**Background**

Owners of lawns up to 2,000 m² want the grass kept short without doing it themselves. They need a robotic lawn mower that works inside a boundary wire, cuts little and often, and returns to its dock. The wire and dock already exist. We mould plastics for garden products and assemble them ourselves. We have no paint shop and no plastic welding, and the line fastens with hand screwdrivers.

**Goals**

- Keep 2,000 m² cut, working day and night between charges.
- Cut at least 160 mm wide. The owner sets the height without tools, at least from 30 to 50 mm.
- Drive at 18 m/min or more, turn on the spot, and climb 25 percent slopes.
- Mow for 2 hours on a charge, at a mean draw of 60 W.
- Notice an obstacle, from any side, before pushing it with more than 30 N.
- Bring the blades to rest within 2 seconds when the stop control is pressed or the mower is lifted.
- Notice rain.
- Let one hand carry the mower by a fixed grip.
- Let the owner change blades and battery without opening the electronics.

**Constraints**

- 20,000 mowers a year.
- At most 630 mm long, 430 mm wide and 300 mm high, and at most 10.5 kg.
- Outdoor use all season, in wet grass and among roots and kerbs. Protection IP24.
- IEC 60335-2-107 for robotic lawn mowers.
- The dock gives 29.4 V and 3 A through two sprung contacts. They are 28 mm apart and centred 128.5 mm above the ground, on an arm 60 mm wide that enters the nose.

# The design

### What the lawn asks of the machine

At the brief's limits, 160 mm and 18 m/min, the mower covers 0.16 × 18 × 60 = 173 m²/h. Charging takes about half the day, so 12 hours of mowing give 2,070 m². That leaves nothing for overlapping tracks. I take 180 mm and 22 m/min: 238 m²/h, or about 2,850 m² a day.

For the climb I use the full 10.5 kg (103 N). A 25 percent slope takes 25 N, and grass drag at an assumed 0.2 takes 20 N. On wheels of 108 mm radius that is 45 × 0.108 / 2 = 2.4 N m each. I design for 3 N m, since a turn on a slope loads one wheel more.

Two hours at 60 W need 120 Wh. Fourteen 18650 cells of 3.0 Ah in 7S2P give 25.2 V × 6.0 Ah = 151 Wh, and still 121 Wh when a fifth is lost. Cells of 2.6 Ah cost less, but their 131 Wh would fall short once a tenth is lost. The dock's 29.4 V suits seven cells in series.

### Choosing the layout

| Question | Chosen | Alternative | Why it loses |
|---|---|---|---|
| Drive | two driven rear wheels, two front castors | four driven wheels | two more gearmotors of 0.75 kg bring 9.3 kg to 10.8 kg |
| Cutter | disc with three swinging blades | rigid steel bar, 180 × 40 × 2 mm | at 3,500 rpm the bar holds about 20 J, one blade about 0.9 J |
| Cutting height | cutter moves in a fixed chassis | chassis moves on its wheels | carries the charging contacts up and down past the dock's |
| Obstacles | floating shell | wheel motor current | 30 N adds 1.6 N m per wheel, hard to tell from the 1.4 N m that a slope adds |
| Housing | tub and lid with a gasket | welded box | we can't weld, and it couldn't be serviced |

The battery, drives and main board sit at the rear, so roughly three quarters of the weight should press on the driven wheels.

### Wheel drives that stay dry

Each bought 42 mm gearmotor gives 4.5 N m rated and 8.5 N m peak, at 195 degrees a second. Its gearbox shouldn't carry the wheel, so a separate axle runs in two 6802 bearings in an aluminium mount. With 34 N on a wheel, tripled for a kerb, the outer bearing sees about 100 × 33.3 / 17.3 = 190 N.

A 3 mm spring pin joins the motor shaft to the axle. At peak torque each shear plane takes 8.5 / 0.008 = 1.06 kN, about a third of what such a pin holds. A 12 mm hexagon drives a sintered steel hub moulded into the wheel. A lip seal guards the bearings, and an O-ring closes each chassis port.

### Cutter, guard and height

A 65 W motor drives the disc directly. Its tips run at 367 rad/s × 0.09 m = 33 m/s. Each blade weighs about 2.5 g and pulls outward with 0.0025 × 0.073 × 367² = 25 N. The M4 shoulder screws seat on headed brass inserts, so the nylon disc doesn't carry their clamping force.

The shield moves with the cutter, and its rim stays 4 mm below the blades at every height. Its front is a comb with slots 9.5 mm wide that let grass in. A rib on each tooth stiffens it against roots.

The motor stands in a cup that slides in the tub. Three keys stop the cup turning, so its lead doesn't twist. A four-start drum with 36 mm of lead lifts it 30 mm in 300 degrees, so one turn of a pointer shows the whole range. The lifted parts weigh about 0.9 kg, which turns the drum back with only 9 × 0.036 / 6.28 = 0.05 N m. An O-ring on its neck should hold that by friction, which has to be tested with the cutter running. A bellows closes the gap between cup and tub.

### A shell that feels a knock

Four coil-spring posts carry the shell. A magnet in the shell stands over a three-axis Hall sensor, which gives the direction of a knock. I estimate 4 mm of sway at 15 N; stops act at 5 to 6 mm. Three pillars with washers let the shell sway but rise only 1 mm, so it can't be pulled off.

The carrying handle is fixed to the tub. A level lift of 91 N presses it against its seats, but the grip lies behind them, so each screw also takes about 100 N. When the mower hangs nose down, the grip pulls 36 mm below those seats, and each of the four screws takes about 91 × 36 / (3.7 × 4) = 220 N. What they hold in the tub's bosses, also under a jerk, isn't shown yet and needs a pull test.

### Stopping

The stop button opens two normally closed contacts that ride with the shell. Either one drops a latch that works without the controller, brakes all motors and opens their supply. So do a hand under the carrying handle, both castors hanging, 30 degrees of tilt, or the watchdog. Each castor can drop 15 mm, and its magnet releases a switch after 10.

Disc and blades have about 4 × 10⁻⁴ kg m². Stopping them in 2 s takes 0.07 N m, plus the rotor's share, against 0.17 N m rated.

### Pieces and how they are made

| Pieces | Material | Process | What it asks of the shape |
|---|---|---|---|
| Top shell, skirt, trim, panel, hatches, button, knob | ASA, coloured throughout | injection moulding | draft; a separate piece for each colour |
| Tub, lid, handle, battery cover, wheels | PP-GF30 | injection moulding | 2.5 to 3 mm walls, cored pillars |
| Cup, drum, disc, castor forks | PA6-GF30 | injection moulding | drum split along its axis |
| Height nut, castor bushes, post heads | acetal | injection moulding | bores of nut and bushes open to both mould halves |
| Shield, castor wheels | PP | injection moulding | comb formed by the core |
| Bumper, tyres | TPE | injection moulding | tyres moulded over the wheels |
| Bellows, post sockets, grommet; gasket, keymat | EPDM; silicone | rubber moulding | bellows and sockets must strip off their cores |
| Motor mounts, cutter hub | aluminium A380 | die casting | only seats and threads are machined |
| Blades; charging contacts | stainless 420; phosphor bronze | stamping | flat blanks |
| Axles | stainless 303 | turning, then milling | diameters step down outward from the collar |
| Wheel hubs | sintered steel | sintering | straight pressed form |
| Castor stems, castor pins, rain pins; blade screws | stainless 304; bolt steel 23MnB4 | cold heading | rolled grooves, knurls or threads |
| Lens; seals and pads | PC; foam | die cutting | flat outlines |
| Post springs; stop springs | spring steel; stainless 304 | coiling | one diameter along the coil |
| Three circuit boards | FR4 | etching and reflow soldering | flat outlines with screw holes |

Motors, pack, bearings, shaft seals, O-rings, switches, display, plugs, magnets and the other screws are bought.

### Leads through a sealed box

The wheel motors' leads leave along the axle line, so each drive passes its port with the plug on. The cutter's lead rises through an open notch in the height nut and loops to the main board. The charger's leads go through the floor with their lugs on, and a split grommet closes round them. One sealed plug on the lid takes the shell's stop and rain leads. The handle switch's lead enters through an 8 mm hole in the rear wall, which lets its small plug pass, and a rubber seal on the lead closes the hole.

### Assembly and service

Main switch, handle, castors and drives go into the tub first, then the cutter lift, boards and leads. The lid closes on a silicone gasket squeezed from 4 to 3 mm by fourteen screws. The battery follows from below. The shell is built on a bench, plugged in and set on its posts; keepers and hatches follow, then the disc with its blades.

The owner reaches the pack behind four screws and each blade with a 3 mm hexagon key. The lid stays shut.

### Check against the brief

| Target | Verdict |
|---|---|
| 2,000 m² | to be tested; 2,850 m² of track a day |
| Cut 160 mm, height 30 to 50 mm | met: 180 mm, 25 to 55 mm |
| 18 m/min, turning on the spot | met: 22 m/min |
| 25 percent slope | torque met; grip to be tested, since it needs friction of about 0.6 |
| 2 h at 60 W | met: 2.5 h with a new pack, 2 h when it has lost a fifth of its capacity |
| Obstacle below 30 N | missed straight behind, where the fixed handle stands out beyond the shell; otherwise to be tested |
| Blades at rest in 2 s | stop button, nose lift and lift by the handle to be tested; missed in a slow lift by the shell's tail or one side, which only tilt notices: the latch also needs a sensor for the shell's 1 mm of rise |
| Rain | two pins fitted; threshold to be tested |
| One-hand grip | missed: the fingers have only 76 mm between the handle's towers and 16 mm between its bar and the main switch's guard, where a large hand needs about 100 and 30 mm, so the towers must stand wider apart and the bar further back |
| Blade and battery change | met: one screw for each blade, four for the battery cover, none in the lid |
| 630 × 430 × 300 mm | met: 565 × 384 × 264 mm |
| 10.5 kg | met by estimate: 9.3 kg |
| IP24, IEC 60335-2-107; a season in wet grass, among roots and kerbs | to be tested |
| 20,000 a year | open: mould cavities and the line's pace have to be worked out |
| Dock | met: contacts 28 mm apart at 128.5 mm, throat 72 mm wide |
| No paint or plastic welding; hand screwdrivers | met, except that the wheel bolts and one panel nut need a spanner, the blade inserts a heated tool, and the bearings, shaft seals, cross pins, castor stems and rain pins a press |

The handle is my main trade-off. Tilt alone would notice a lift by it too late. The controller brakes at 17 degrees, or when the tail rises 5 degrees in half a second. On level ground a slow lift could therefore raise the handle about 450 × sin 17° = 130 mm before that brake acted, and more if the mower faced uphill. The latch itself waits for 30 degrees of tilt. A lower controller limit would come too close to the 14 degrees of the steepest lawn. A sealed ribbon switch therefore lies along the bar's underside, where the lifting fingers press, and drops the latch. It is a rubber strip with a lip all round, pressed into a pocket in the bar against ribs, and stands 3 mm below the bar. With three quarters of the weight on the rear wheels, raising the tail takes about 91 × 0.75 × 294 / 440 = 46 N at the bar. The switch closes at 15 N, so before the wheels leave the ground. An end resistor makes a broken lead a stop too.

Straight behind, the 30 N are still missed. The rear trim must reach past the handle by more than the shell's 6 mm of sway. The length limit leaves 65 mm for it and for moving the bar back, but the hand's way to the grip has to be tried out. The model doesn't have this trim yet, and can't be released without it.

A question for the buyer: may the line have a spanner, a heated tool and a press? All those joints could come ready made instead, except the wheel bolts, since the wheels cover the mounts' screws and go on last.

design.py (build123d, millimetres) builds the pieces and their assembly, and ends with product, the parts list, where each made piece names the folder of its shop programs. Its other words: bodies: what moves as one, the first standing still; joins: how the copies of a body hold; joints: a tree, each at 0 in the pose drawn; stops: copies that meet at the end of a range; loops: pins that close a linkage; couples: gears, screws, belts and cables; followers: pushed along until they touch; rolls: how it runs on the floor; springs: their two ends; cables: drawn only; order: each copy with the way it comes from, and how far; show: about six seconds of the product at work; along: threaded on before the wire is fixed; yearly: how many are made in a year; spec: the ratings, loads, sizes and flows of such a product; drives: what moves each axis; tools: tool points with their payload. Part 1 of 4:

FILE: design.py
"""Robotic lawn mower. X points forward, Y to its left and Z up, from the floor under the middle of the rear axle."""
from functools import cache
from math import cos, hypot, radians, sin, tan

from build123d import *


def both(places):
    """Each place, and its twin on the right side."""
    return [(x, side * y, *rest) for x, y, *rest in places for side in (1, -1)]


AXLE_Z = 108
WALL = 3  # large mouldings
THIN = 2.5  # small mouldings
DRAFT = 1
SEAM_GAP = 0.3

# ---- Skin. An outline is the left half of a ring, from tail to nose; a line is a side view (x, z).
ROOF_LINE = [(-170, 240), (-100, 242), (0, 240.5), (97, 234), (190, 224), (250, 215), (300, 204), (348, 186.5), (380, 171), (420, 148)]
ROOF_CROWN, ROOF_HALF = 12, 230
SEAM_LINE = [(92, 200), (150, 198), (195, 195), (245, 189), (292, 180), (340, 166), (378, 151)]
NOSE_SEAM_Z = 150
ARCH_SPLIT = 45  # top shell and skirt meet on this ray from the axle
SHELL_FOOT_Z, SHELL_HEAD_Z = 20, 300  # the lofts begin and end here
DECK_EDGE = [(-121, 0, 195), (-120, 70, 195), (-115, 122, 195), (-99, 150, 195), (-65, 162, 197), (0, 171, 200), (92, 175, 202), (150, 169, 200), (195, 161, 197),
             (245, 149, 191), (292, 133, 182), (340, 111, 168), (381, 84, 152), (390, 45, 152), (393, 0, 152)]
DECK_CREASE = [(-104, 0, 241), (-103, 66, 241), (-100, 108, 239), (-89, 128, 238), (-62, 134, 238), (0, 133, 236), (92, 127, 231), (150, 119, 226), (195, 111, 221),
               (245, 101, 214), (292, 90, 204), (336, 76, 190), (373, 61, 174), (378, 33, 172), (380, 0, 171)]
DECK_CORNER = 12
ARCH_LIP = [(-150, 0, 184), (-148, 68, 183), (-141, 124, 178), (-127, 163, 169), (-108, 187, 160), (-89, 186.5, 195), (-52, 186.1, 223), (-4, 186, 233),
            (47, 186.1, 223), (87, 186.7, 196), (108, 187.2, 168), (112, 0, 168)]
ARCH_ROOT = [(-90, 0, 221), (-90, 48, 221), (-88, 82, 220), (-83, 102, 219), (-74, 113, 219), (-60, 118, 225), (-36, 120, 230), (-4, 120, 232),
             (56, 118, 226), (112, 114, 211), (140, 110, 190), (144, 0, 190)]
ARCH_CORNERS, ARCH_BLEND = (4, 10), [16, 16, 15, 11, 4, 3, 3, 3, 3, 3, 3, 3]
WHEEL_ARCH = [(-106, 80), (-104, 122), (-92, 168), (-57, 206), (-3, 220), (43, 212), (78, 186), (98, 153), (108, 118), (111, 86), (115, 64), (130, 52.5)]
TAIL_EDGE = [(0, 159), (82, 159), (100, 137), (141, 135), (169, 92), (200, 91)]  # (y, z)
BAND_EDGE = [(60, 0, 216), (60, 186.2, 216), (87, 186.5, 196), (111, 187.1, 163), (131, 187.6, 131), (166, 188, 109), (230, 185, 108), (285, 178, 108), (334, 161, 108),
             (370, 128, 108), (391, 81, 108), (400, 40, 108), (402, 0, 108)]
BAND_ROOT = [(70, 0, 226), (74, 164, 226), (104, 164, 207), (126, 164, 172), (143, 164, 142), (172, 164, 130), (229, 162, 132), (281, 155, 134), (324, 140, 136),
             (352, 114, 136), (369, 75, 136), (377, 38, 136), (379, 0, 136)]
FLANK_FOOT = [(66, 0, 100), (66, 180, 100), (150, 180, 100), (228, 178, 100), (283, 171, 100), (330, 155, 100), (365, 124, 100), (386, 79, 100), (395, 40, 100), (397, 0, 100)]
SHOULDER = [(68, 0, 204), (68, 176, 204), (150, 173, 197), (226, 169, 186), (282, 162, 175), (328, 147, 163), (362, 120, 153), (384.5, 79, 148), (393.5, 40, 148), (395.5, 0, 148)]
SHOULDER_ROOT = [(90, 0, 224), (90, 136, 224), (148, 133, 216), (220, 128, 202), (268, 120, 191), (304, 110, 181), (330, 92, 170), (350, 64, 164), (357, 33, 164), (359, 0, 164)]
SHOULDER_BLEND = [8, 8, 12, 17, 18, 15, 9, 3, 2, 2]
SKIRT_HEM_Z, CHIN_Z, CHIN_X = 52, 39, (362, 396)
LEDGE = [(40, 0), (40, 146), (150, 142), (240, 122), (300, 98), (345, 72), (368, 48), (372, 0)]  # opening in the skirt's top
SLOT_HALF, SLOT_Z, SLOT_THROAT_HALF, SLOT_THROAT_Z, SLOT_X, SLOT_FRAME = 42, (118, 145.5), 36, 122, (380, 401), 5
BUMPER_Z, BUMPER_END_X, BUMPER_BASE = (53, 107), (179, 226), 2.2
BUMPER_RIBS, BUMPER_RIB_HEIGHT = [(61, 4), (73.5, 4.7), (86, 5.4), (98.5, 6)], 9  # middle, and how far it stands off the skirt
PEG_D, PEG_Z, NOSE_PEGS_Y, SIDE_PEGS_X = 5, 80, (25, 85), (222, 280)  # push-through pegs
PANEL = [(-99, 0), (-98, 50), (-94, 87), (-50, 89), (-4, 89), (22, 94), (97, 89), (195, 76), (250, 60), (300, 42), (347, 25), (349, 13), (350, 0)]
PANEL_CORNERS = (2, 4, 5, 10)
# Raised middle of the top: x, half width and height of its ridge, half width where it meets the roof, crown
HUMP = [(-80, 62, 253.5, 80, 3), (0, 65, 253, 84, 3), (66, 66, 250, 85, 3), (135, 63, 245, 80, 3), (206, 57, 235.5, 70, 3), (255, 49, 223, 54, 2), (312, 34, 197, 33, 1)]
PANEL_GAP, PANEL_RECESS = 0.3, 2.7
FRONT_PIVOT, REAR_PIVOT, HINGE_Y, HINGE_PIN = (200, 232.6), (59, 246.5), 28, (3, 30)  # (x, z)
CLIP_Y, SADDLE_Y, CLIP_ARM, CLIP_BARB = (4.4, 11.6), (12.4, 16.5), 1.1, 0.25  # from the middle of a hinge pin
CATCHES, SMALL_MAGNET, CATCH_GAP = {"front": (86, 30), "rear": (-45, 22)}, (6, 3), 1  # a pair of magnets holds each hatch shut with 3 N
HATCH_WALL, HATCH_NOSE, HATCH_GAP, HATCH_SWING_GAP, HATCH_OPEN = 2.2, 7, 0.6, 2.6, {"front": 85, "rear": 93}
FRONT_HATCH_REAR = [(68.2, 0), (69, 42), (79, 62), (88, 95)]
REAR_HATCH_END_X, REAR_HATCH_DIP, REAR_HATCH_CORNER, CHEEK_Y = -65, (33, 236), 8, 50
HATCH_LAND = [(-80, 76), (-40, 77.5), (0, 81.5), (40, 83), (80, 83)]
CHEEK_CORE = [(44, 52), (71.8, 52), (76.4, 62), (85.4, 95), (44, 95)]
KEYPAD_WINDOW = ((-36, 46), (-42, 42))
STUD_X, STUD_Z, STUD_D = -45, 242.2, 6
SKIRT_SCREWS = both([(130, 153, 195), (225, 137, 185), (305, 110, 171), (368, 66, 150)])  # x, y, seat
PANEL_SCREWS = both([(-80, 66, 226), (110, 58, 218)]) + [(250, 0, 208)]
TRIM_SCREWS = both([(-135, 40, 176), (-128, 110, 172)])
BUTTON_X, BUTTON_HALF, BUTTON_Z, BUTTON_TRAVEL = (-88, -55), 39, (248, 264), 4.5
BUTTON_MID_X, BUTTON_STEM_Y, BUTTON_STEM_D, BUTTON_SLEEVE_Z, PLINTH_Z = sum(BUTTON_X) / 2, 24, 6.9, (231, 250), 243.5
TRIM_NOTCH = [(0, 131), (69, 131), (85, 100)]  # (y, z), round the handle
TRIM_HEM_Z, TRIM_BORDER = 98, (6, 1)  # a raised border round the notch: width, height
HANDLE_X, HANDLE_HALF, HANDLE_Z = -156, 66, (81, 101)
GRIP_SWITCH, GRIP_SWITCH_AT = (14, 80, 6), (-146, 0, 78)  # in the channel of the handle's bar, 3 mm proud below
GRIP_LEAD_AT, GRIP_HOLE, GRIP_WIRE = (-52, 90), 8, 2  # its lead enters the tub's rear wall at (y, z)
RAIN_X, RAIN_Y, RAIN_PIN = 319, 4, [(0, -16), (0.9, -16), (1.29, -15.3), (1.29, 0), (2, 0), (2, 0.9), (1.3, 1.7), (0, 1.7)]
RAIN_KNURL, RAIN_SLEEVE_Z = (-3, -0.5), (-22, -8)

# ---- Rear wheels, about their own axis, with the outer face at z = 0
WHEEL_FACE_Y, WHEEL_WIDTH = 178, 36
FACE_R, BARREL_R, TREAD_R, SIDEWALL_Z = 90, 101, 103.5, (-4, -1)
LUGS, LUG_LENGTH, LUG_ROWS = 18, 12, (-7, -20, -34)
SPOKES, SPOKE_ANGLES = 3, {1: -91, -1: 36}
DISH_R, DISH_DEPTH, SPOKE_HALF, SPOKE_FLARE, SPOKE_SLOT = (85.4, 77), (5, 13), 19, 5, ((30, 4), (95, 11))
BOLT_WELL_R, BOLT_SEAT_Z, SPOKE_BEVEL = 14, -6.7, (2.6, 1.5)  # the bevel: width, depth
WHEEL_HUB = dict(flats=19, flange=(26, 2), length=14.8, web=3, bore=8.4, play=0.15)  # steel, moulded into the wheel

# ---- Shell posts
POSTS = both([(262, 80, 150), (-66, 98, 176)])  # x, y, foot
POST_SPRING = dict(wire=2, outer=14, fitted=26)
POST_HEIGHT, POST_BALL, POST_SPIGOT, SOCKET_D, SOCKET_Z, POST_SWAY = 42, 11, 6, 16, (-4, 8), 8
SPIGOT_GRIP = 0.3  # the spring's end coils open by so much, and hold about 70 N
BUMP_RING_X, BUMP_RING_R, BUMP_RING_Z, BUMP_RIB_X, BUMP_RIB_Z = 162, 45, 203, -94, 215  # they meet the lid when the shell has swayed 5 to 6 mm
MAGNET, BUMP_MAGNET = (10, 5), (60, 0, 223)
# Under the hatches, three pillars of the lid pass through wide holes in the shell and carry washers: the shell sways 6 mm, but rises only 1 mm
KEEPERS, KEEPER_HOLE, KEEPER_WASHER, KEEPER_GAP, KEEPER_WINDOW = [(96, 0), *both([(-41, 54)])], 21, (25, 4.3, 1.5), 1, 39
STOP_SWITCH = dict(body=(13, 14, 9), flange=(10, 30, 2.5), seat=234, screws=23, neck=(8, 9), plunger=(4, 16), stroke=5)  # heights from its seat under the panel
STOP_SPRING = dict(wire=0.8, outer=14, fitted=BUTTON_Z[1] - THIN - PLINTH_Z)

# ---- Thread-forming screws: diameter, length, pilot hole, clear hole, boss
SCREW, SCREW_LENGTH, PILOT, CLEAR, BOSS, PILOT_DEPTH, SMALL_SCREW = 3.5, 13, 2.8, 3.9, 7.4, 11.5, 2.9

# ---- Chassis
TUB_X, TUB_HALF, TUB_CORNERS, TUB_DRAFT = (-115, 335), 112, (25, 60), 1.5
KEEL_Z, KEEL_END_X, FLOOR_Z, FLANGE_Z, RIM_Z, FLANGE = 52, 56, 90, 137, 143, 15
GASKET, GROOVE, SCREW_RING = (3.2, 4), 5.2, 10.4
CORNER_SCREW = tuple(side - TUB_CORNERS[1] + (TUB_CORNERS[1] + SCREW_RING) * cos(radians(45)) for side in (TUB_X[1], TUB_HALF))  # in the middle of the nose's round corner
LID_SCREWS = both([(x, TUB_HALF + SCREW_RING) for x in (-75, 55, 160, 260)] + [(TUB_X[0] - SCREW_RING, 22), (TUB_X[1] + SCREW_RING, 40), CORNER_SCREW])
HANDLE_SCREWS, HANDLE_SEAT_Z = both([(TUB_X[0] - SCREW_RING, y) for y in (46, 58)]), 127
CONTACTS, CONTACT_SEAT_Z, CONTACT = both([(TUB_X[1] + SCREW_RING, 14)]), 129, dict(width=12, thickness=1, back=SCREW_RING, reach=25, tip=6, angle=25, radius=2)
LUG = dict(ring=7, thickness=0.8, reach=6.5, barrel=(3.2, 9))
LID_NOSE_Z, DOME_END_X, DOME_Z = POSTS[0][2], 222, POSTS[2][2]
CONSOLE, CONSOLE_Z, TOWER, TOWER_Z = ((-90, 76), (-54, 54)), 220, ((40, 202), (-41, 41)), 208
CONSOLE_EARS, HOOD, HOOD_Z = ((-60, -22), (-64, 64)), ((200, 328), (-62, 62)), 160  # under the rear keepers; over the sensor board
VENT_AT, VENT_D, SWITCH_SEAL = (32, -80), 8, (1, 0.8)  # the lip of the switch's boot: as moulded, and squeezed
MAIN_SWITCH_AT, MAIN_SWITCH_HOLE, SWITCH_GUARD = (-112.4, 0, 66), (19, 12.7), (25, 19, 7.6)  # in the rear wall, under the handle
GROMMET_AT, GROMMET_HOLE, GROMMET_LEAD_Y, CHARGER_WIRE = (316, 0), 12, 1.8, 1.6
SHELL_SOCKET_AT, SHELL_SOCKET = (22, -82), dict(thread=16, flange=(21, 3), nose=9, nut=(19, 3), bore=11, tail=6, outlet=(22, 16))
PACK_X, PACK, PACK_Z, PAD = -63, (42, 136, 68), 55, (34, 110, 5)  # 14 cells 18650, 7S2P
PAD_SQUEEZED, BAY, SEAL, SEAL_GAP = 3.5, ((PACK_X - 23, PACK_X + 23), (-80, 80)), (3, 1.6, 5), 2.3  # the foam seal: as cut, squeezed, wide
BAY_Z, BAY_MOUTH, STEP_Z, PACK_LEAD_AT = PACK_Z + PACK[2] + PAD_SQUEEZED, ((BAY[0][0], 3), BAY[1]), 80, (-17, 0)  # the plug stands free on a low step ahead of the pack
COVER_SCREWS = both([(BAY_MOUTH[0][0] - 12, 50), (BAY_MOUTH[0][1] + 12, 50)])
COVER_FRAME = (2.2, 11)  # stands in the bay and keeps the cover flat on its seal: thickness, height

# ---- Boards: x and y of the outline, underside and holes
BOARD = 1.6
MAIN_BOARD, MAIN_BOARD_Z, MAIN_HOLES = ((-106, 44), (-70, 70)), 142, both([(PACK_X, 56), (33, 56)]) + [(PACK_X, 0), (33, 0)]
SENSOR_BOARD, SENSOR_BOARD_Z, SENSOR_HOLES = ((280, 324), (-72, 72)), 136, both([(288, 62), (288, 20)])
CONSOLE_RIBS_X, CONSOLE_RIB = (6.5, 47.5), (2, 8)  # behind and ahead of the display, they keep the lid flat on the lens seal: width, depth
KEY_BOARD, KEY_BOARD_Z, KEY_HOLES = ((-82, 68), (-47, 47)), 206.4, both([(-74, 39), (-40, 39), (CONSOLE_RIBS_X[0], 42), (58, 39)])
KEYS, KEY_D, KEY_SWITCH_HEIGHT, KEY_FREE_TRAVEL = [(x, y) for x in (-23, -7) for y in (-24, 0, 24)], 11, 5, 0.5
KEYMAT, DISPLAY, DISPLAY_HEIGHT, LENS, LENS_THICKNESS = ((-33, 3), (-36, 36)), ((10, 44), (-38, 38)), 6.7, ((12, 42), (-36, 36)), 1.5
DISPLAY_PINS, DISPLAY_PIN = [(sum(DISPLAY[0]) / 2 + 2.54 * (k - 1.5), DISPLAY[1][1] - 1) for k in range(4)], (0.6, 3, 1)  # diameter, length, hole
KEYMAT_BEAD = 1  # a tenth of the rim's height, all of it squeezed
KEYMAT_PEGS, KEYMAT_PEG_HOLE = [(KEYMAT[0][0] + 1, 12), (KEYMAT[0][1] - 1, -12)], 2.1
LENS_Z, LENS_SEAL = KEY_BOARD_Z + BOARD + DISPLAY_HEIGHT, (1.2, 3)  # foam: thickness, width

# ---- Plugs (JST VH and PH) and the cables' ways
SERIES = {"VH": dict(pitch=3.96, ends=5.8, width=9.7, socket=11, mated=16.5), "PH": dict(pitch=2, ends=3.9, width=4.5, socket=6, mated=8)}
CONNECTORS = {"Power": ("VH", 2), "Pack": ("VH", 3), "Motor": ("VH", 8), "Cutter": ("VH", 9), "Signal": ("PH", 6), "Key": ("PH", 8), "Grip": ("PH", 2)}
BOARD_FACES = {"Main board": MAIN_BOARD_Z + BOARD, "Sensor board": SENSOR_BOARD_Z + BOARD, "Key board": KEY_BOARD_Z}
PLUGS = {name: dict(board=board, kind=kind, series=CONNECTORS[kind][0], ways=CONNECTORS[kind][1], at=at, turn=turn, under=board == "Key board") for name, board, kind, at, turn in [
    ("battery", "Main board", "Pack", (-80, 62), 0), ("switch", "Main board", "Power", (-46, 62), 0), ("charger", "Main board", "Power", (-79, 10), 0),
    ("left motor", "Main board", "Motor", (37, 29), 90), ("right motor", "Main board", "Motor", (37, -29), 90), ("cutter motor", "Main board", "Cutter", (20, 0), 90),
    ("sensors", "Main board", "Signal", (-44, -64), 0), ("grip", "Main board", "Grip", (-92, -52), 0), ("keypad", "Main board", "Key", (-66, -26), 90),
    ("sensor board", "Sensor board", "Signal", (286, -41), 90), ("key board", "Key board", "Key", (-66, -24), 90), ("shell", "Key board", "Signal", (-54, -24), 90)]}
PACK_PLUG, PACK_PLUG_Z, PACK_POLES = (15.6, 8.1), (STEP_Z - 13.5, STEP_Z + 10.5), 7.2  # XT60I
PACK_SOCKET = dict(flange=(34, 16, 2.5), body=(18.6, 11.4, 12), screws=25)
COMBS_X, COMB_Y, COMB_Z = (95, 215), 88, 133

# ---- Wheel drives, along their axis from the middle of the mower
MOUNT_Y, MOUNT_SCREW_R, MOUNT_END_Y, PORT_D, PORT_RING = 122, 29.3, 154, 43, (43, 2)
GEARMOTOR_D, GEARMOTOR_LENGTHS, GEARBOX_SCREW_R, OUTPUT_D, OUTPUT_END_Y = 42, (50, 52), 17.5, 8, 137
BEARING, BEARINGS_Y, SHAFT_SEAL, SHAFT_SEAL_Y, SPIGOT = (15, 24, 5), (124.2, 141.5), (14, 24, 5), 148.5, 2  # 6802; the gearbox's spigot closes their bore
AXLE_JOURNAL, BEARING_SEAT = BEARING[0] + 0.01, BEARING[1] + 0.01  # k5 for the ring that turns, H7 for the ring that stands
SCREW_RING_SEAL, SCREW_RING_SEAT = (3.5, 1), (5.7, 0.75)  # an O-ring round each gearbox screw, sunk in the mount's inner face
COLLAR_D, COLLAR_Y, CROSS_PIN, CROSS_PIN_Y = 17.5, (BEARINGS_Y[0] + BEARING[2], BEARINGS_Y[1]), (3, 16), 133
FLATS, FLATS_D, FLATS_Y, AXLE_THREAD = 12, 13.4, 156, 15  # a hexagon whose blunted corners pass under the seal's lip
AXLE_END_Y = WHEEL_FACE_Y + BOLT_SEAT_Z - WHEEL_HUB["web"]

# ---- Cutter, drawn at the middle of its 25 to 55 mm of height
SPINDLE_X, CUT_Z, LIFT, CUT_R = 160, 40, 15, 90
BLADES, BLADE, BLADE_HEEL, BLADE_HOLE, BLADE_BEVEL = 3, (35, 18, 0.6), 8.5, 6.3, 20
PIVOT_R = CUT_R - (BLADE[0] - BLADE_HEEL)
SHOULDER_SCREW = dict(head=(10, 3), shoulder=(6, 1.2), thread=(4, 9), socket=(3, 2))
M4_PITCH, BLADE_THREAD = 0.7, (2, SHOULDER_SCREW["shoulder"][1] + SHOULDER_SCREW["thread"][1])
BLADE_SEAT_Z, BLADE_NUT, BLADE_NUT_FLANGE = CUT_Z + SHOULDER_SCREW["shoulder"][1], (5.6, 8), (7.9, 0.8)  # a headed M4 insert, by its hole and length
BLADE_NUT_RELIEF = (4.2, 1.8)  # takes the run-out of the screw's thread
BLADE_NUT_MOUTH = (6.4, 1)  # keeps the melt that the insert pushes ahead from under the screw's shoulder
DISC_R, DISC_Z, HUB_D, HUB_Z, HUB_SCREW_R, SET_SCREW_Z = 76, (43, 46), (14, 40, 18), (43.5, 46, 51, 59), 14.5, 55
SHIELD_R, SHIELD_Z, SHIELD_SCREW_R = 98, (CUT_Z - 4, 62), 33
SHIELD_COMB = dict(slots=17, pitch=8, width=9.5, top=CUT_Z + 6)  # lets grass in at the front, but no finger
COMB_RIB = (1.9, 5.5)  # on each tooth, so that a root or kerb can't fold it into the blades: width, depth
CUP_R, CUP_Z, EAR_R, EAR_DEPTH, CUTTER_LEAD_R = 44, (62, 135), 47, 14, 38.3
MOTOR, MOTOR_PILOT, MOTOR_SHAFT, MOTOR_SCREW_R = (48, 56), 22, 8, 16
MOTOR_RING, MOTOR_RING_GROOVE = (41, 1.5), (2, 1.15)  # width, depth
GUIDE_Z, WELL_R, WELL_Z, BELLOWS_R, BELLOWS_WALL, BELLOWS_STRETCH = (99, 150), 68, 104, (47, 61), 1.2, 0.3
TIE = (3.6, 1.2)  # width, thickness
DRUM_R, DRUM_Z, DRUM_FLAT, THREAD_END_Z, THREAD_DEPTH, LEAD, STARTS = 30, (118, 183), 28.6, 164, 2.2, 36, 4
NUT_Z, NECK_D, NECK_RING, NECK_RING_Z, STUB_D, STUB_Z = (135, 143), 20, (17, 2), 200, 9, 221
KNOB_D, KNOB_Z, KNOB_WINDOW_D, KNOB_TURN = 46, (TOWER_Z, 229), 80, 360 * LIFT / LEAD

# ---- Castors, about the foot of their swivel axis
CASTORS, TRAIL, CASTOR_R, CASTOR_WIDTH, CASTOR_PIN, CASTOR_DROP = both([(312, 58)]), 18, 35, 24, 6, 15
STEM_D, CROWN_Z, BUSH_D, BUSH_Z, BUSH_SCREW_Y, STEM_END_Z, CASTOR_TOWER_Z = 8, 73, 16, (84, 105), 22, 123.5, 131
FORK_GAP, FORK_LEG, BUSH_WAIST_Z = 25.6, 3.2, sum(BUSH_Z) / 2


# ---------------------------------------------------------------- Shapes that many pieces use

def slope(angle):
    return tan(radians(angle))


def polar(r, angle, centre=(0, 0)):
    return centre[0] + r * cos(radians(angle)), centre[1] + r * sin(radians(angle))


def curve(points):
    points = [Vector(p) for p in points]
    return Edge.make_line(*points) if len(points) == 2 else Edge.make_spline(points, parameters=list(range(len(points))))


def on_line(line, x):
    """Height of a side view's line at x."""
    return Edge.make_spline(line).intersect(Axis((x, 0, 0), (0, 1, 0))).vertices()[0].Y


def ring(half):
    return [Vector(p) for p in half] + [Vector(p[0], -p[1], *p[2:]) for p in half[-2:0:-1]]


def outline(points, corners):
    """A closed wire through a ring, smooth between its corners."""
    n = len(points)
    stops = sorted({*corners, *(n - k for k in corners)})
    return Wire([curve([points[k % n] for k in range(a, b + 1)]) for a, b in zip(stops, stops[1:] + [stops[0] + n])])


def inset(half, by):
    """The outline drawn in by so much in plan."""
    points = ring(half)
    ways = [Vector((points[(k + 1) % len(points)] - p).normalized() + (p - points[k - 1]).normalized()) for k, p in enumerate(points[:len(half)])]
    return [tuple(p + Vector(w.Y, -w.X).normalized() * by) for p, w in zip(points, ways)]


def level(half, z):
    """The outline carried to height z, with draft."""
    return [(*inset(half, (z - p[2]) * slope(DRAFT))[k][:2], z) for k, p in enumerate(half)]


def hull(halves, corners, wall=0.0, blend=None):
    """A body through outlines from the bottom up; with wall, the room inside it. blend: which outline is rounded over, and how far from each of its points."""
    rings = [ring(h) for h in (level(halves[0], SHELL_FOOT_Z), *halves, level(halves[-1], SHELL_HEAD_Z))]
    n, net = len(rings[0]), []
    for i, points in enumerate(rings):
        moved = []
        for k, p in enumerate(points):
            runs = [(p - points[k - 1]).normalized(), (points[(k + 1) % n] - p).normalized()]
            if k not in corners and n - k not in corners:
                runs = [runs[0] + runs[1]]
            rises = [rings[j + 1][k] - rings[j][k] for j in (i - 1, i) if 0 <= j < len(rings) - 1]
            inward, step = [run.cross(rise).normalized() for run in runs for rise in rises], Vector()
            for normal in inward * 12:
                step += normal * (wall - normal.dot(step)) * 0.5
            moved.append(p + (Vector(step.X, step.Y, -abs(wall) / 2) if i in (0, len(rings) - 1) else step))
        net.append(moved)
    if not blend:
        return Solid.make_loft([outline(points, corners) for points in net], ruled=True)
    i, reach = blend[0] + 1, blend[1] + blend[1][-2:0:-1]
    below, above = ([p + (q - p).normalized() * r for p, q, r in zip(net[i], other, reach)] for other in (net[i - 1], net[i + 1]))
    middle = [(a + b + 2 * p) / 4 for a, b, p in zip(below, above, net[i])]
    wires = [outline(points, corners) for points in (*net[:i], below, middle, above, *net[i + 1:])]
    skins = [Shell.make_loft(wires[:i + 1], ruled=True), Shell.make_loft(wires[i:i + 3]), Shell.make_loft(wires[i + 2:], ruled=True)]
    return Solid(Shell([Face(wires[0]), *(face for skin in skins for face in skin.faces()), Face(wires[-1])]))


def plan(half, corners, by=0.0, z=(SHELL_FOOT_Z - 10, SHELL_HEAD_Z + 10)):
    """An upright prism on an outline."""
    return Solid.extrude(Face(outline(ring(inset([(x, y, z[0]) for x, y in half], by)), corners)), (0, 0, z[1] - z[0]))


def side_view(points, smooth=(), half=230):
    """A prism across the mower: a smooth line, then straight on through points, all as (x, z)."""
    line, corners = [(x, -half, z) for x, z in smooth], [(x, -half, z) for x, z in points]
    if not smooth:
        return Solid.extrude(Face(Wire.make_polygon(corners)), (0, 2 * half, 0))
    rest = Wire.make_polygon([line[-1], *corners, line[0]], close=False)
    return Solid.extrude(Face(Wire([Edge.make_spline(line), *rest.edges()])), (0, 2 * half, 0))


def rear_view(half, x0, x1):
    """A prism along the mower on a symmetric polygon (y, z)."""
    points = [(x0, y, z) for y, z in half if y] + [(x0, -y, z) for y, z in half[::-1] if y]
    return Solid.extrude(Face(Wire.make_polygon(points)), (x1 - x0, 0, 0))


def block(x, y, z):
    return Solid.make_box(abs(x[1] - x[0]), abs(y[1] - y[0]), abs(z[1] - z[0]), Plane((min(x), min(y), min(z))))


def rounded(points, r):
    """A polygon with radius r, or a radius each, at its corners."""
    face = Face(Wire.make_polygon(points))
    for p, radius in zip(points, r if isinstance(r, (list, tuple)) else [r] * len(points)):
        if radius:
            face = face.fillet_2d(radius, [face.vertices().sort_by_distance(p)[0]])
    return face


def pad(x, y, z, r=0, draft=DRAFT, grow=0.0):
    """A rounded block that has its size at z[0] and narrows toward z[1]."""
    def rim(height, out):
        x0, x1, y0, y1 = min(x) - out, max(x) + out, min(y) - out, max(y) + out
        return rounded([(x0, y0, height), (x1, y0, height), (x1, y1, height), (x0, y1, height)], r and max(r + out, 0.3)).outer_wire()
    return Solid.make_loft([rim(z[0], grow), rim(z[1], grow - abs(z[1] - z[0]) * slope(draft))], ruled=True)


def boss(d, z0, z1, at=(0, 0), draft=DRAFT):
    """A round boss or core pin that has diameter d at z0 and narrows toward z1."""
    base, high = Plane((at[0], at[1], z0), x_dir=(1, 0, 0), z_dir=(0, 0, 1 if z1 > z0 else -1)), abs(z1 - z0)
    return Solid.make_cone(d / 2, d / 2 - high * slope(draft), high, base) if draft else Solid.make_cylinder(d / 2, high, base)


def hole(d, z0, z1, at=(0, 0)):
    return boss(d, z0, z1, at, 0)


def rod(d, start, end):
    way = Vector(end) - Vector(start)
    return Solid.make_cylinder(d / 2, way.length, Plane(start, z_dir=way))


def turned(profile):
    """A body of revolution about Z through (r, z)."""
    return Solid.revolve(Face(Wire.make_polygon([(r, 0, z) for r, z in profile])), 360, Axis.Z)


def around(shape, count, start=0):
    return [shape.rotate(Axis.Z, start + 360 * k / count) for k in range(count)]


def cut(*shapes):
    for shape in shapes:
        add(shape, mode=Mode.SUBTRACT)


def screw_boss(at, seat, root):
    """A boss whose end lies at seat."""
    return boss(BOSS, seat, root, at, -0.5)


def pilot(at, seat, way=1, depth=PILOT_DEPTH):
    return boss(PILOT, seat - way * 0.3, seat + way * depth, at, 0.5)


def pilot_under(outside, x, y, seat):
    """A pilot hole that is cored up to the wall above it."""
    top = max(point.Z for point, _ in outside.find_intersection_points(Axis((x, y, seat), (0, 0, 1))))
    return pilot((x, y), seat, 1, top - THIN - seat)


def sector(r0, r1, z0, z1, angle, middle=0):
    section = Face(Wire.make_polygon([(r0, 0, z0), (r1, 0, z0), (r1, 0, z1), (r0, 0, z1)]))
    return Solid.revolve(section, angle, Axis.Z).rotate(Axis.Z, middle - angle / 2)


def hexagon(flats, z0, z1, at=(0, 0)):
    return Solid.extrude(Face(Wire.make_polygon([(*polar(flats / 2 / cos(radians(30)), 60 * k, at), z0) for k in range(6)])), (0, 0, z1 - z0))


def tube(outer, inner, z0, z1):
    return turned([(inner / 2, z0), (outer / 2, z0), (outer / 2, z1), (inner / 2, z1)])


# ---------------------------------------------------------------- The skin, from which the covers are cut

@cache
def under_roof(depth=0.0):
    steep = lambda x: 1 + 0.13 * max(x - 190, 0) / 190
    sections = []
    for y, drop in ((-ROOF_HALF, ROOF_CROWN), (0, 0), (ROOF_HALF, ROOF_CROWN)):
        line = [(x, y, z - drop - depth * steep(x)) for x, z in ROOF_LINE]
        foot = Wire.make_polygon([line[-1], (line[-1][0], y, 0), (line[0][0], y, 0), line[0]], close=False)
        sections.append(Wire([Edge.make_spline(line), *foot.edges()]))
    return Solid.make_loft(sections)


def roof_z(x, y):
    return on_line(ROOF_LINE, x) - ROOF_CROWN * (y / ROOF_HALF) ** 2


@cache
def under_seam(depth=0.0, split=True):
    """All that lies below the seam between top shell and skirt."""
    line = [(x, z - depth) for x, z in SEAM_LINE]
    (x0, z0), (x1, _) = line[0], line[-1]
    back = [(x0 - z0 / slope(ARCH_SPLIT), 0)] if split else [(0, 0), (0, z0)]
    return side_view([(x1 + 3, NOSE_SEAM_Z - depth), (x1 + 60, NOSE_SEAM_Z - depth), (x1 + 60, 0), *back], line)


@cache
def wheel_arch():
    return side_view([(WHEEL_ARCH[-1][0], 0), (WHEEL_ARCH[0][0] - 1, 0)], WHEEL_ARCH)


@cache
def deck(wall=0.0):
    beyond = [tuple(Vector(c) + (Vector(c) - Vector(e)).normalized() * 14) for e, c in zip(DECK_EDGE, DECK_CREASE)]
    return hull([DECK_EDGE, beyond], [DECK_CORNER], wall)


@cache
def tail(wall=0.0):
    return hull([ARCH_LIP, ARCH_ROOT], ARCH_CORNERS, wall, (0, ARCH_BLEND))


@cache
def band(wall=0.0):
    return hull([BAND_EDGE, BAND_ROOT], [1], wall)


@cache
def flank(wall=0.0):
    return hull([FLANK_FOOT, SHOULDER, SHOULDER_ROOT], [1], wall, (1, SHOULDER_BLEND))


@cache
def hump(wall=0.0):
    sections = []
    for x, ridge, top, foot, crown in HUMP:
        roof = min(roof_z(x, foot), top - 8)
        lean, low, high = max((foot - ridge) / (top - roof), 0.5), roof - 14 - wall, top - wall
        wide, narrow = (ridge + lean * (top - z) - wall * hypot(1, lean) for z in (low, high))
        sides = Wire.make_polygon([(x, -narrow, high), (x, -wide, low), (x, wide, low), (x, narrow, high)], close=False)
        sections.append(Wire([*sides.edges(), Edge.make_three_point_arc((x, narrow, high), (x, 0, high + crown), (x, -narrow, high))]))
    return Solid.make_loft(sections)


def knob_window():
    return hole(KNOB_WINDOW_D, 200, 236, (SPINDLE_X, 0))


def screw_well(x, y, seat):
    """Outside and inside of a well that takes the boss of the piece above."""
    return boss(BOSS + 1.2, seat, seat + 25, (x, y), -DRAFT), boss(BOSS + 1.2 + 2 * THIN, seat - THIN, seat + 25, (x, y), -DRAFT)


def bump_stops():
    """A half ring round the lid's tower and a rib behind its console take a knock on the shell."""
    r, low, root, centre = BUMP_RING_R, BUMP_RING_Z, 232, Pos(BUMP_RING_X, 0)
    half_ring = turned([(r, low), (r + 1.8, low), (r + 2.1, root), (r - 0.3, root)]) & pad((-8, 60), (-60, 60), (low - 1, root + 1), draft=-0.5)
    gusset = Solid.make_loft([Wire.make_polygon([(r + 1, -t, z), (x, -t, z), (x, t, z), (r + 1, t, z)]) for x, t, z in ((r + 4, 0.7, low + 1), (r + 22, 0.95, low + 19))])
    webs = [pad((BUMP_RIB_X - 20, BUMP_RIB_X - 1), (y - 0.6, y + 0.6), (BUMP_RIB_Z + 1, 242), draft=-0.5) for y in (-24, 0, 24)]
    return [centre * half_ring, *(centre * gusset.rotate(Axis.Z, a) for a in (-18, 0, 18)), pad((BUMP_RIB_X - 1.8, BUMP_RIB_X), (-30, 30), (BUMP_RIB_Z, 242), draft=-0.5), *webs]


def keeper_seat(x, y):
    """The level top of the collar round a keeper's hole, just above all that the washer passes over."""
    r = KEEPER_WINDOW / 2
    return round(roof_z(x - r, max(abs(y) - r, 0)) - PANEL_RECESS + 0.3, 1)


def stop_switch_screws():
    return both([(BUTTON_MID_X, STOP_SWITCH["screws"] / 2)])


# A cover is its outside (the cavity's form) less its inside (the core's).

@cache
def top_shell_forms():
    with BuildPart() as outside:
        add([deck(), tail()])
        add(under_roof(), mode=Mode.INTERSECT)
        cut(plan(PANEL, PANEL_CORNERS) - under_roof(PANEL_RECESS))
        cut([screw_well(*s)[0] for s in PANEL_SCREWS])
        add(boss(STUD_D, roof_z(STUD_X, 0) - PANEL_RECESS - 1, STUD_Z, (STUD_X, 0)))  # locates the panel, and takes the sprue
        add([boss(KEEPER_HOLE + 4, keeper_seat(*at), roof_z(*at) - PANEL_RECESS - 1.6, at, -DRAFT) for at in KEEPERS])
    with BuildPart() as inside:
        add([deck(WALL), tail(WALL)])
        add(under_roof(WALL), mode=Mode.INTERSECT)
        cut(plan(PANEL, PANEL_CORNERS, -WALL) - under_roof(PANEL_RECESS + WALL))
        add([under_seam(), wheel_arch(), rear_view([*TAIL_EDGE, (TAIL_EDGE[-1][0], 0)], -170, -98)])
        cut([screw_well(*s)[1] for s in PANEL_SCREWS])
        cut([screw_boss((x, y), z, z + 30) for x, y, z in SKIRT_SCREWS + TRIM_SCREWS])
        for x, y, foot in POSTS:  # ribbed cups for the rubber sockets
            mouth, floor = (foot + POST_HEIGHT + z for z in SOCKET_Z)
            ribs = [pad((x - a, x + a), (y - b, y + b), (floor, floor + 25), draft=-0.5) for a, b in ((0.8, SOCKET_D / 2 + 1), (SOCKET_D / 2 + 1, 0.8))]
            cut((boss(SOCKET_D + 4.4, mouth, floor + 25, (x, y), -0.5) - boss(SOCKET_D, mouth - 1, floor + 26, (x, y), 0.5)) + ribs)
        cut(bump_stops())
        x, y, mouth = BUMP_MAGNET
        cut(boss(MAGNET[0] + 4, mouth, mouth + 12, (x, y), -0.5) - hole(MAGNET[0] + 0.1, mouth - 1, mouth + MAGNET[1], (x, y)) - hole(7, mouth, mouth + 8, (x, y)))
        add([pilot_under(outside.part, *s) for s in SKIRT_SCREWS + TRIM_SCREWS])
        add([hole(CLEAR, z - 4, z + 1, (x, y)) for x, y, z in PANEL_SCREWS])
        add([boss(KEEPER_HOLE, keeper_seat(*at) + 1, 220, at, -DRAFT) for at in KEEPERS])
        add([knob_window(), pad(*KEYPAD_WINDOW, (220, 250), 12, 0), pad((BUTTON_MID_X - 11, BUTTON_MID_X + 11), (-35, 35), (220, 250), 8, 0),
             pad((RAIN_X - 8, RAIN_X + 8), (-12, 12), (180, 210), 5, 0)])
    return outside.part, inside.part


def make_top_shell():
    outside, inside = top_shell_forms()
    with BuildPart() as shell:
        add(outside)
        cut(inside)
    return shell.part


def band_line(z, by=0.0):
    """The skirt's lower outline at height z, so far outside it."""
    return inset(level(BAND_EDGE, z), -by)


@cache
def pegs():
    """Where each of the bumper's pegs meets the skirt, and the way out."""
    edge, found = outline(ring(band_line(PEG_Z)), [1]).edges().sort_by(SortBy.LENGTH)[-1], []
    for side in (1, -1):
        for start, way in [((0, side * y, PEG_Z), (1, 0, 0)) for y in NOSE_PEGS_Y] + [((x, 0, PEG_Z), (0, side, 0)) for x in SIDE_PEGS_X]:
            hits = [Vector(v) for v in edge.intersect(Axis(start, way)).vertices()]
            found.append((max(hits, key=Vector(way).dot), Vector(way)))
    return found


def funnel(grow=0.0, top=SLOT_Z[1], mouth=SLOT_X[1] + 3):
    """The charging slot, which narrows toward the contacts."""
    ends = [(mouth, SLOT_HALF + 1, SLOT_Z[0] - 0.5, top + 0.3), (SLOT_X[0] - (0 if grow else 2), SLOT_THROAT_HALF, SLOT_THROAT_Z, top - 0.5)]
    return Solid.make_loft([rounded([(x, -y - grow, z0 - grow), (x, y + grow, z0 - grow), (x, y + grow * 1.2, z1), (x, -y - grow * 1.2, z1)], [3 + grow, 3 + grow, 6, 6]).outer_wire()
                            for x, y, z0, z1 in ends], ruled=True)


def slot_frame(wall=0.0):
    half, nose = SLOT_HALF + SLOT_FRAME - wall, SLOT_X[1] - wall
    with BuildPart() as frame:
        with BuildSketch(Plane.XY.offset(BUMPER_Z[1] - 3)):
            with BuildLine():
                ThreePointArc((nose - 3.5, -half - 3), (nose, 0), (nose - 3.5, half + 3))
                Polyline((nose - 3.5, half + 3), (nose - 20, half + 3), (nose - 20, -half - 3), (nose - 3.5, -half - 3))
            make_face()
        extrude(amount=50, taper=DRAFT)
        front = [(nose + 5, y, z) for y, z in ((-half - 1, 100), (half + 1, 100), (half - 1, NOSE_SEAM_Z + 1), (1 - half, NOSE_SEAM_Z + 1))]
        add(Solid.extrude(rounded(front, [0, 0, 10, 10]), (-30, 0, 0)), mode=Mode.INTERSECT)
    return frame.part


@cache
def skirt_forms():
    nose = SLOT_X[1]
    with BuildPart() as outside:
        add([band(), flank(), slot_frame()])
        add(under_seam(SEAM_GAP), mode=Mode.INTERSECT)
        cut([screw_well(*s)[0] for s in SKIRT_SCREWS])
    with BuildPart() as inside:
        add([band(WALL), flank(WALL), slot_frame(THIN) & block((0, nose), (-60, 60), (0, SLOT_Z[0] + 2))])
        add(under_seam(SEAM_GAP + WALL, False), mode=Mode.INTERSECT)
        cut(funnel(2, SLOT_Z[1] + 15), [screw_well(*s)[1] for s in SKIRT_SCREWS])
        hem = side_view([(0, 0), (0, SKIRT_HEM_Z), (CHIN_X[0], SKIRT_HEM_Z), (CHIN_X[1], CHIN_Z), (nose + 30, CHIN_Z), (nose + 30, 0)])
        add([wheel_arch(), plan(LEDGE, [1]), hem])
        add([hole(CLEAR, z - 4, z + 1, (x, y)) for x, y, z in SKIRT_SCREWS])
    return outside.part, inside.part


def make_skirt():
    outside, inside = skirt_forms()
    with BuildPart() as skirt:
        add(outside)
        cut(inside, funnel(), [rod(PEG_D + 0.2, p - way * 6, p + way * 6) for p, way in pegs()])
    return skirt.part


def bumper_field(border=0.0):
    (low, high), (x0, x1) = BUMPER_Z, BUMPER_END_X
    corners = [(x0 + border, low), (x1 + border, high), (430, high), (430, low)]
    return Solid.extrude(rounded([(x, -230, z) for x, z in corners], [0, 14 - border, 0, 0]), (0, 460, 0))


def make_bumper():
    levels = lambda steps: Solid.make_loft([outline(ring(band_line(z, by)), [1]) for z, by in steps], ruled=True)
    half = BUMPER_RIB_HEIGHT / 2
    ribs = [step for z, proud in BUMPER_RIBS for step in ((z - half, 1.4), (z - half + 1, proud), (z + half - 3, proud), (z + half + 0.5, 1.4))]
    with BuildPart() as bumper:
        add(levels([(BUMPER_Z[0] - 2, BUMPER_BASE), (BUMPER_Z[1] + 2, BUMPER_BASE)]) & bumper_field())
        add(levels(ribs) & bumper_field(9))
        cut(levels([(BUMPER_Z[0] - 3, 0.1), (BUMPER_Z[1] + 3, 0.1)]))
        barb = turned([(0, -1.5), (PEG_D / 2, -1.5), (PEG_D / 2, WALL + 1.3), (PEG_D / 2 + 0.7, WALL + 1.3), (1.5, WALL + 6), (0, WALL + 6)])
        add([Plane(p, z_dir=-way) * barb for p, way in pegs()])
    return bumper.part


def make_rear_trim():
    top, x = min(z for *_, z in TRIM_SCREWS) - 8, (-170, -100)
    field = [(0, TRIM_HEM_Z), (169, TRIM_HEM_Z), (150, top - 14), (120, top), (0, top)]
    with BuildPart() as trim:
        add(tail(WALL + 0.3) & rear_view(field, *x))
        add(tail(1.5) & Compound([block(x, (y - 0.8, y + 0.8), (TRIM_NOTCH[0][1] + 1, TAIL_EDGE[0][1] - 1)) for y in (-60, -30, 0, 30, 60)]
                                 + [block(x, (side * 88, side * 152), (114, 116)) for side in (1, -1)]))
        add([tail(WALL + 0.3) & block(x, (sy - 7, sy + 7), (top - 1, seat - 0.6)) for _, sy, seat in TRIM_SCREWS])
        wide, high = TRIM_BORDER
        (_, crown), (shoulder, _), (foot, low) = TRIM_NOTCH
        border = lambda w: rear_view([(0, crown + w), (shoulder + w / 2, crown + w), (foot + w, low + w / 2), (foot + w, low)], *x)
        add(tail(WALL + 0.3 - high) & border(wide))
        cut(tail(WALL + 0.3 + THIN), tail(WALL + 0.3 + THIN - high) & border(wide - 2))
        for sx, sy, seat in TRIM_SCREWS:  # forked lugs under the top shell's bosses
            add(tail(WALL + 0.8) & Plane.YZ * pad((sy - 6, sy + 6), (seat - THIN, seat), (sx - 20, sx + 6), draft=0.7, grow=17 * slope(0.7)))
        cut([pad((sx - CLEAR / 2, sx + 12), (sy - CLEAR / 2, sy + CLEAR / 2), (seat - 4, seat + 1), 1.9, 0) for sx, sy, seat in TRIM_SCREWS])
        cut(rear_view([*TRIM_NOTCH, (TRIM_NOTCH[-1][0] + 3, TRIM_HEM_Z - 4)], *x))
    return trim.part


def front_hatch_field(grow=0.0):
    (x, z), r = FRONT_PIVOT, HATCH_NOSE + grow
    knee = z - r * slope(22.5)
    side = rounded([(px, -100, pz) for px, pz in ((40, 270), (40, knee - 30), (x + r - 30, knee - 30), (x + r, knee), (x + r + grow / 3, 270))], [0, 0, 0, r, 0])
    back, lean = (HATCH_GAP - 0.8, 1.5) if grow else (0, 0)  # the panel's opening has draft
    edge = [(px - back, py, 190) for px, py in FRONT_HATCH_REAR[1:]]
    corners = [(px, -py, pz) for px, py, pz in edge[::-1]] + [(FRONT_HATCH_REAR[0][0] - back, 0, 190)] + edge + [(230, 95, 190), (230, -95, 190)]
    return Solid.extrude(side, (0, 200, 0)) & Solid.extrude(Face(Wire.make_polygon(corners)), (-lean, 0, 90))


def rear_hatch_field(grow=0.0):
    (x, z), (dx, dz) = REAR_PIVOT, REAR_HATCH_DIP
    nose = x + HATCH_NOSE + grow
    return side_view([(-100, 270), (-100, 220), (dx - 36, 220 - grow), (dx, dz - grow), (nose, z + 3 - grow), (nose, 270)], half=100)


def hinge_places():
    return [(x, side * HINGE_Y, z) for x, z in (FRONT_PIVOT, REAR_PIVOT) for side in (1, -1)]


def rear_hatch_swing(grow=0.0):
    """The room that the rear hatch's nose sweeps."""
    (x, z), r, half = REAR_PIVOT, HATCH_NOSE + 2 + grow, 72 + grow
    return Solid.extrude(rounded([(px, -half, pz) for px, pz in ((x - 20, 270), (x - 20, z - r), (x + r, z - r), (x + r + 0.5, 270))], [0, 0, r - 0.1, 0]), (0, 2 * half, 0))


@cache
def panel_forms():
    pin, (fx, fz) = HINGE_PIN[0] + 0.2, FRONT_PIVOT
    nose = fx + HATCH_NOSE + HATCH_SWING_GAP + THIN
    sides = Compound([pad((20, 100), (side * CHEEK_Y, side * 100), (230, 270)) for side in (1, -1)])
    stems = both([(BUTTON_MID_X, BUTTON_STEM_Y)])
    with BuildPart() as raised:  # the nose of the raised middle, and the cheeks between the hatches
        add(hump() & Compound([*sides.solids(), block((170, 330), (-100, 100), (150, 270))]))
        cut(front_hatch_field(HATCH_SWING_GAP), rear_hatch_field(HATCH_GAP))
        cut(rear_hatch_swing())
    with BuildPart() as outside:
        add([under_roof(), raised.part])
        add(plan(PANEL, PANEL_CORNERS, PANEL_GAP), mode=Mode.INTERSECT)
        add(pad(BUTTON_X, (-BUTTON_HALF, BUTTON_HALF), (PLINTH_Z - 4, PLINTH_Z), 6, 8, 2))
        add([boss(BUTTON_STEM_D + 4.4, PLINTH_Z - 1, BUTTON_SLEEVE_Z[1], at) for at in stems])
        cut([boss(BUTTON_STEM_D + 0.3, BUTTON_SLEEVE_Z[0], 260, at, -0.6) for at in stems])
        for x, y, z in hinge_places():  # pin bearings: open from above at both ends, from below in the middle
            add(Solid.extrude(rounded([(x + a, y - 4.2, z + b) for a, b in ((-3.3, -16), (3.3, -16), (2.9, 2.9), (-2.9, 2.9))], [0, 0, 2.8, 2.8]), (0, 8.4, 0)))
            for side in (1, -1):
                cut(rod(pin, (x, y + side * 1.4, z), (x, y + side * 5, z)), block((x - pin / 2, x + pin / 2), (y + side * 1.4, y + side * 5), (z, z + 5)))
        for hatch, at in CATCHES.items():
            (d, high), face = SMALL_MAGNET, catch_z(hatch)
            add(boss(d + 3, face, face - high - 1.5, at, -DRAFT))
            cut(hole(d + 0.1, face - high, face + 1, at))
        cut([hole(4.4, rain_seat(), rain_seat() + 5, at) for at in both([(RAIN_X, RAIN_Y)])])
    with BuildPart() as inside:
        add(under_roof(THIN))
        add(hump(THIN) & side_view([(nose - 25, fz - 30), (nose, fz - 5), (nose + 1, 270), (330, 270), (330, 150), (nose - 25, 150)]))
        cheek = Solid.extrude_taper(Face(Wire.make_polygon([(x, y, 230) for x, y in CHEEK_CORE])), (0, 0, 22), DRAFT)
        add([(hump(THIN) & core) - rear_hatch_field(THIN) - rear_hatch_swing(2) for core in (cheek, cheek.mirror(Plane.XZ))])
        cut([screw_boss((x, y), z, z + 30) for x, y, z in PANEL_SCREWS])
        cut([boss(BUTTON_STEM_D + 4, BUTTON_SLEEVE_Z[0], PLINTH_Z, at, -DRAFT) for at in stems])
        cut([boss(5.6, rain_seat() - 7, rain_seat() + 3, at, -DRAFT) for at in both([(RAIN_X, RAIN_Y)])])
        add([pilot_under(outside.part, *s) for s in PANEL_SCREWS])
        add([shape for at in both([(RAIN_X, RAIN_Y)]) for shape in (hole(2.5, rain_seat() - 3, 210, at), boss(2.5, rain_seat() - 3, 180, at, -DRAFT))])
        add([knob_window(), pad(*KEYPAD_WINDOW, (220, 250), 12, 0), hole(STUD_D + 0.4, 220, 250, (STUD_X, 0)), *(hole(KEEPER_WINDOW, 220, 250, at) for at in KEEPERS)])
        seat = STOP_SWITCH["seat"]  # the stop switch hangs on two bosses, with its neck through the plinth
        cut([boss(2.2 * SMALL_SCREW, seat, PLINTH_Z - 1, at, -DRAFT) for at in stop_switch_screws()])
        add([boss(0.8 * SMALL_SCREW, seat - 0.3, seat + 7.8, at, 0.5) for at in stop_switch_screws()] + [boss(STOP_SWITCH["neck"][0] + 0.2, PLINTH_Z + 1, seat, (BUTTON_MID_X, 0), -DRAFT)])
        for x, y, z in hinge_places():
            add([rod(pin, (x, y - 1.4, z), (x, y + 1.4, z)), pad((x - pin / 2, x + pin / 2), (y - 1.4, y + 1.4), (z, z - 20), draft=-0.6)])
    return outside.part, inside.part


def rain_seat():
    return round(roof_z(RAIN_X, RAIN_Y) - 0.9, 1)


def make_top_panel():
    outside, inside = panel_forms()
    with BuildPart() as panel:
        add(outside)
        cut(inside)
    return panel.part

def hinge_jaws(pivot):
    """Each end of a pin lies in a saddle and between two thin clips; a hatch that is forced past its stop comes unclipped at about 6 N."""
    (x, z), (d, length), jaws = pivot, HINGE_PIN, []
    r, foot, root = d / 2, z - 2.6, z + 8
    arm = [(r - 0.07, root), (r + CLIP_ARM + 0.1, root), (r + CLIP_ARM - 0.1, foot), (r + 0.2, foot), (r - CLIP_BARB, z - 1.3), (r - CLIP_BARB, z - 0.87), (r, z - 0.4)]
    for y in (HINGE_Y, -HINGE_Y):
        for side in (1, -1):
            clip_y, saddle_y, end = [y + side * v for v in CLIP_Y], [y + side * v for v in SADDLE_Y], y + side * (length / 2 + 0.1)
            width = pad((x - 4, x + 4), clip_y, (foot - 1, root + 1), draft=-0.5)
            jaws += [side_view([(x + way * a, b) for a, b in arm], half=60) & width for way in (1, -1)]
            saddle = pad((x - 3, x + 3), saddle_y, (foot, root), draft=-0.5)
            jaws.append(saddle - rod(d, (x, y, z), (x, end, z)) - block((x - r, x + r), (y, end), (foot - 1, z)) - block((x - r + 0.1, x + r - 0.1), (saddle_y[0] + side * 1.2, end), (z - 1, root + 1)))
    return Compound(jaws) & hump(HATCH_WALL / 3)


def catch_z(hatch):
    """The face of the panel's magnet."""
    return round(roof_z(*CATCHES[hatch]) + SMALL_MAGNET[1] + 0.4, 1)


def catch_boss(hatch):
    """Holds the hatch's magnet."""
    (d, high), at, face = SMALL_MAGNET, CATCHES[hatch], catch_z(hatch) + CATCH_GAP
    return (boss(d + 2.6, face, face + 16, at, -0.5) & hump(HATCH_WALL / 3)) - hole(d + 0.1, face - 1, face + high, at) - boss(d - 0.8, face, face + 16, at, 0.5)


def make_front_hatch():
    x = FRONT_HATCH_REAR[0][0]
    with BuildPart() as hatch:
        add(hump() & front_hatch_field())
        cut(hump(HATCH_WALL), under_roof(-0.2))
        cut(pad((x - 10, x + 7), (-13, 13), (240, 260), 6, 0))  # finger notch
        add([*hinge_jaws(FRONT_PIVOT).solids(), catch_boss("front")])
    return hatch.part


def rear_hatch_form(wall=0.0):
    """The raised middle as far as the hatch's end, whose two sloping corners are rounded."""
    x = REAR_HATCH_END_X + wall
    form = (hump(wall) & side_view([(x - 1, 230), (x + 2, 262), (100, 262), (100, 230)], half=110)).solid()
    corners = form.faces().sort_by(Axis.X)[0].edges().sort_by(Axis.Y)
    return form.fillet(REAR_HATCH_CORNER - wall, [corners[0], corners[-1]])


def hatch_land():
    """Trims the feather edge where the hatch's sides lie on the panel."""
    left, right = ([(x, side * y, 220) for x, y in HATCH_LAND] for side in (1, -1))
    return Solid.extrude(Face(Wire([curve(left), curve(right), curve([left[0], right[0]]), curve([left[-1], right[-1]])])), (0, 0, 50))


def make_rear_hatch():
    with BuildPart() as hatch:
        add(rear_hatch_form() & rear_hatch_field())
        add(hatch_land(), mode=Mode.INTERSECT)
        cut(rear_hatch_form(HATCH_WALL), under_roof(-0.2))
        cut(pad(BUTTON_X, (-BUTTON_HALF, BUTTON_HALF), (230, 270), 6, DRAFT, 3.5))
        add([*hinge_jaws(REAR_PIVOT).solids(), catch_boss("rear")])
    return hatch.part


def make_stop_button():
    (low, top), sides, stems = BUTTON_Z, (-BUTTON_HALF, BUTTON_HALF), both([(BUTTON_MID_X, BUTTON_STEM_Y)])
    with BuildPart() as button:
        add(pad(BUTTON_X, sides, BUTTON_Z, 6, 2))
        fillet(button.edges().group_by(Axis.Z)[-1], 2.5)
        cut([pad((BUTTON_MID_X - 5, BUTTON_MID_X + 5), (side * (BUTTON_HALF - 1.4), side * (BUTTON_HALF + 5)), (top + 1, low - 1), 1, 2) for side in (1, -1)])
        cut(pad(BUTTON_X, sides, (low - 1, top - THIN), 6, 2, -THIN))
        add([boss(BUTTON_STEM_D, BUTTON_SLEEVE_Z[0], top - 1, at, -0.5) for at in stems])
        cut([pilot(at, BUTTON_SLEEVE_Z[0], 1, top - THIN - BUTTON_SLEEVE_Z[0]) for at in stems])
        tip = STOP_SWITCH["seat"] + STOP_SWITCH["plunger"][1]  # crossed ribs bear on the switch's plunger
        add([Pos(BUTTON_MID_X, 0) * rib for rib in around(pad((-5, 5), (-0.65, 0.65), (tip, top - 1), draft=-0.5), 4)[:2]])
    return button.part


def make_rain_pin():
    with BuildPart() as pin:
        add(turned(RAIN_PIN))
    return pin.part


def make_post_socket():
    (low, high), r = SOCKET_Z, SOCKET_D / 2
    barbs = [point for z in (1.5, -1.5) for point in ((r + 0.4, z), (r, z - 0.3))]
    with BuildPart() as socket:
        add(turned([(0, high), (r - 4.4, high), (r - 0.1, high - 4.4), *barbs, (r + 0.1, low), (6.4, low), (POST_BALL / 2 - 0.35, -2), (0, -2)]))  # the ball pulls out at about 20 N
        Sphere(POST_BALL / 2 + 0.03, mode=Mode.SUBTRACT)
    return socket.part


def spigot_d():
    return POST_SPRING["outer"] - 2 * POST_SPRING["wire"] + SPIGOT_GRIP


def make_post_head():
    seat, r = POST_SPRING["fitted"], spigot_d() / 2
    with BuildPart() as head:
        add(turned([(0, seat - POST_SPIGOT), (r - 0.6, seat - POST_SPIGOT), (r, seat - POST_SPIGOT + 1), (r, seat), (7, seat), (7, seat + 2), (4.6, seat + 2), (3.6, POST_HEIGHT - 3), (0, POST_HEIGHT - 3)]))
        with Locations((0, 0, POST_HEIGHT)):
            Sphere(POST_BALL / 2)
        cut(boss(5.4, seat - POST_SPIGOT - 1, POST_HEIGHT + 2.5))
    return head.part


def make_coil(wire, outer, fitted):
    with BuildPart() as coil:
        add(tube(outer, outer - 2 * wire, 0, fitted))
    return coil.part


# ---------------------------------------------------------------- Chassis

def tub_form(z0, z1, grow=0.0, draft=TUB_DRAFT, end=TUB_X[1]):
    """The chassis's outline, so much larger at z0 and narrowing toward z1."""
    def rim(z, out):
        x0, x1, y = TUB_X[0] - out, end + out, TUB_HALF + out
        rear, front = TUB_CORNERS[0] + out, TUB_CORNERS[end == TUB_X[1]] + out
        return rounded([(x0, -y, z), (x1, -y, z), (x1, y, z), (x0, y, z)], [rear, front, front, rear]).outer_wire()
    return Solid.make_loft([rim(z0, grow), rim(z1, grow - abs(z1 - z0) * slope(draft))], ruled=True)


def drive_frame(side):
    """Z runs outward along the rear axle."""
    return Location((0, 0, AXLE_Z), (-90 * side, 0, 0))


def switch_frame():
    """Z runs out of the rear wall, from the main switch's seat."""
    return Plane(MAIN_SWITCH_AT, x_dir=(0, 1, 0), z_dir=(-1, 0, 0)).location


def grip_lead_frame():
    """Z runs out of the rear wall, square to its draft, where the grip switch's lead enters."""
    y, z = GRIP_LEAD_AT
    return Plane((TUB_X[0] + (FLANGE_Z - z) * slope(TUB_DRAFT), y, z), x_dir=(0, 1, 0), z_dir=(-1, 0, -slope(TUB_DRAFT))).location


def mount_screws():
    return [polar(MOUNT_SCREW_R, 45 + 90 * k) for k in range(4)]


def bush_screws():
    return [(x, y + side * BUSH_SCREW_Y) for x, y in CASTORS for side in (1, -1)]


def pillar(at, floor, top):
    """A board's support, cored from below."""
    return boss(BOSS + 0.6, top, floor + 1, at, -2) - pilot(at, top, -1, 9.5), boss(4, top - 11.5, floor - 1, at, -2)


def pack_plug_form(z0, z1, grow=0.0):
    """Square at one end and round at the other, so that it goes in one way only."""
    x, y = (size / 2 + grow for size in PACK_PLUG)
    return Solid.extrude(rounded([(-x, -y, z0), (x, -y, z0), (x, y, z0), (-x, y, z0)], [0, y - 0.5, y - 0.5, 0]), (0, 0, z1 - z0))


def pack_socket_screws():
    return [(PACK_LEAD_AT[0] + side * PACK_SOCKET["screws"] / 2, PACK_LEAD_AT[1]) for side in (1, -1)]
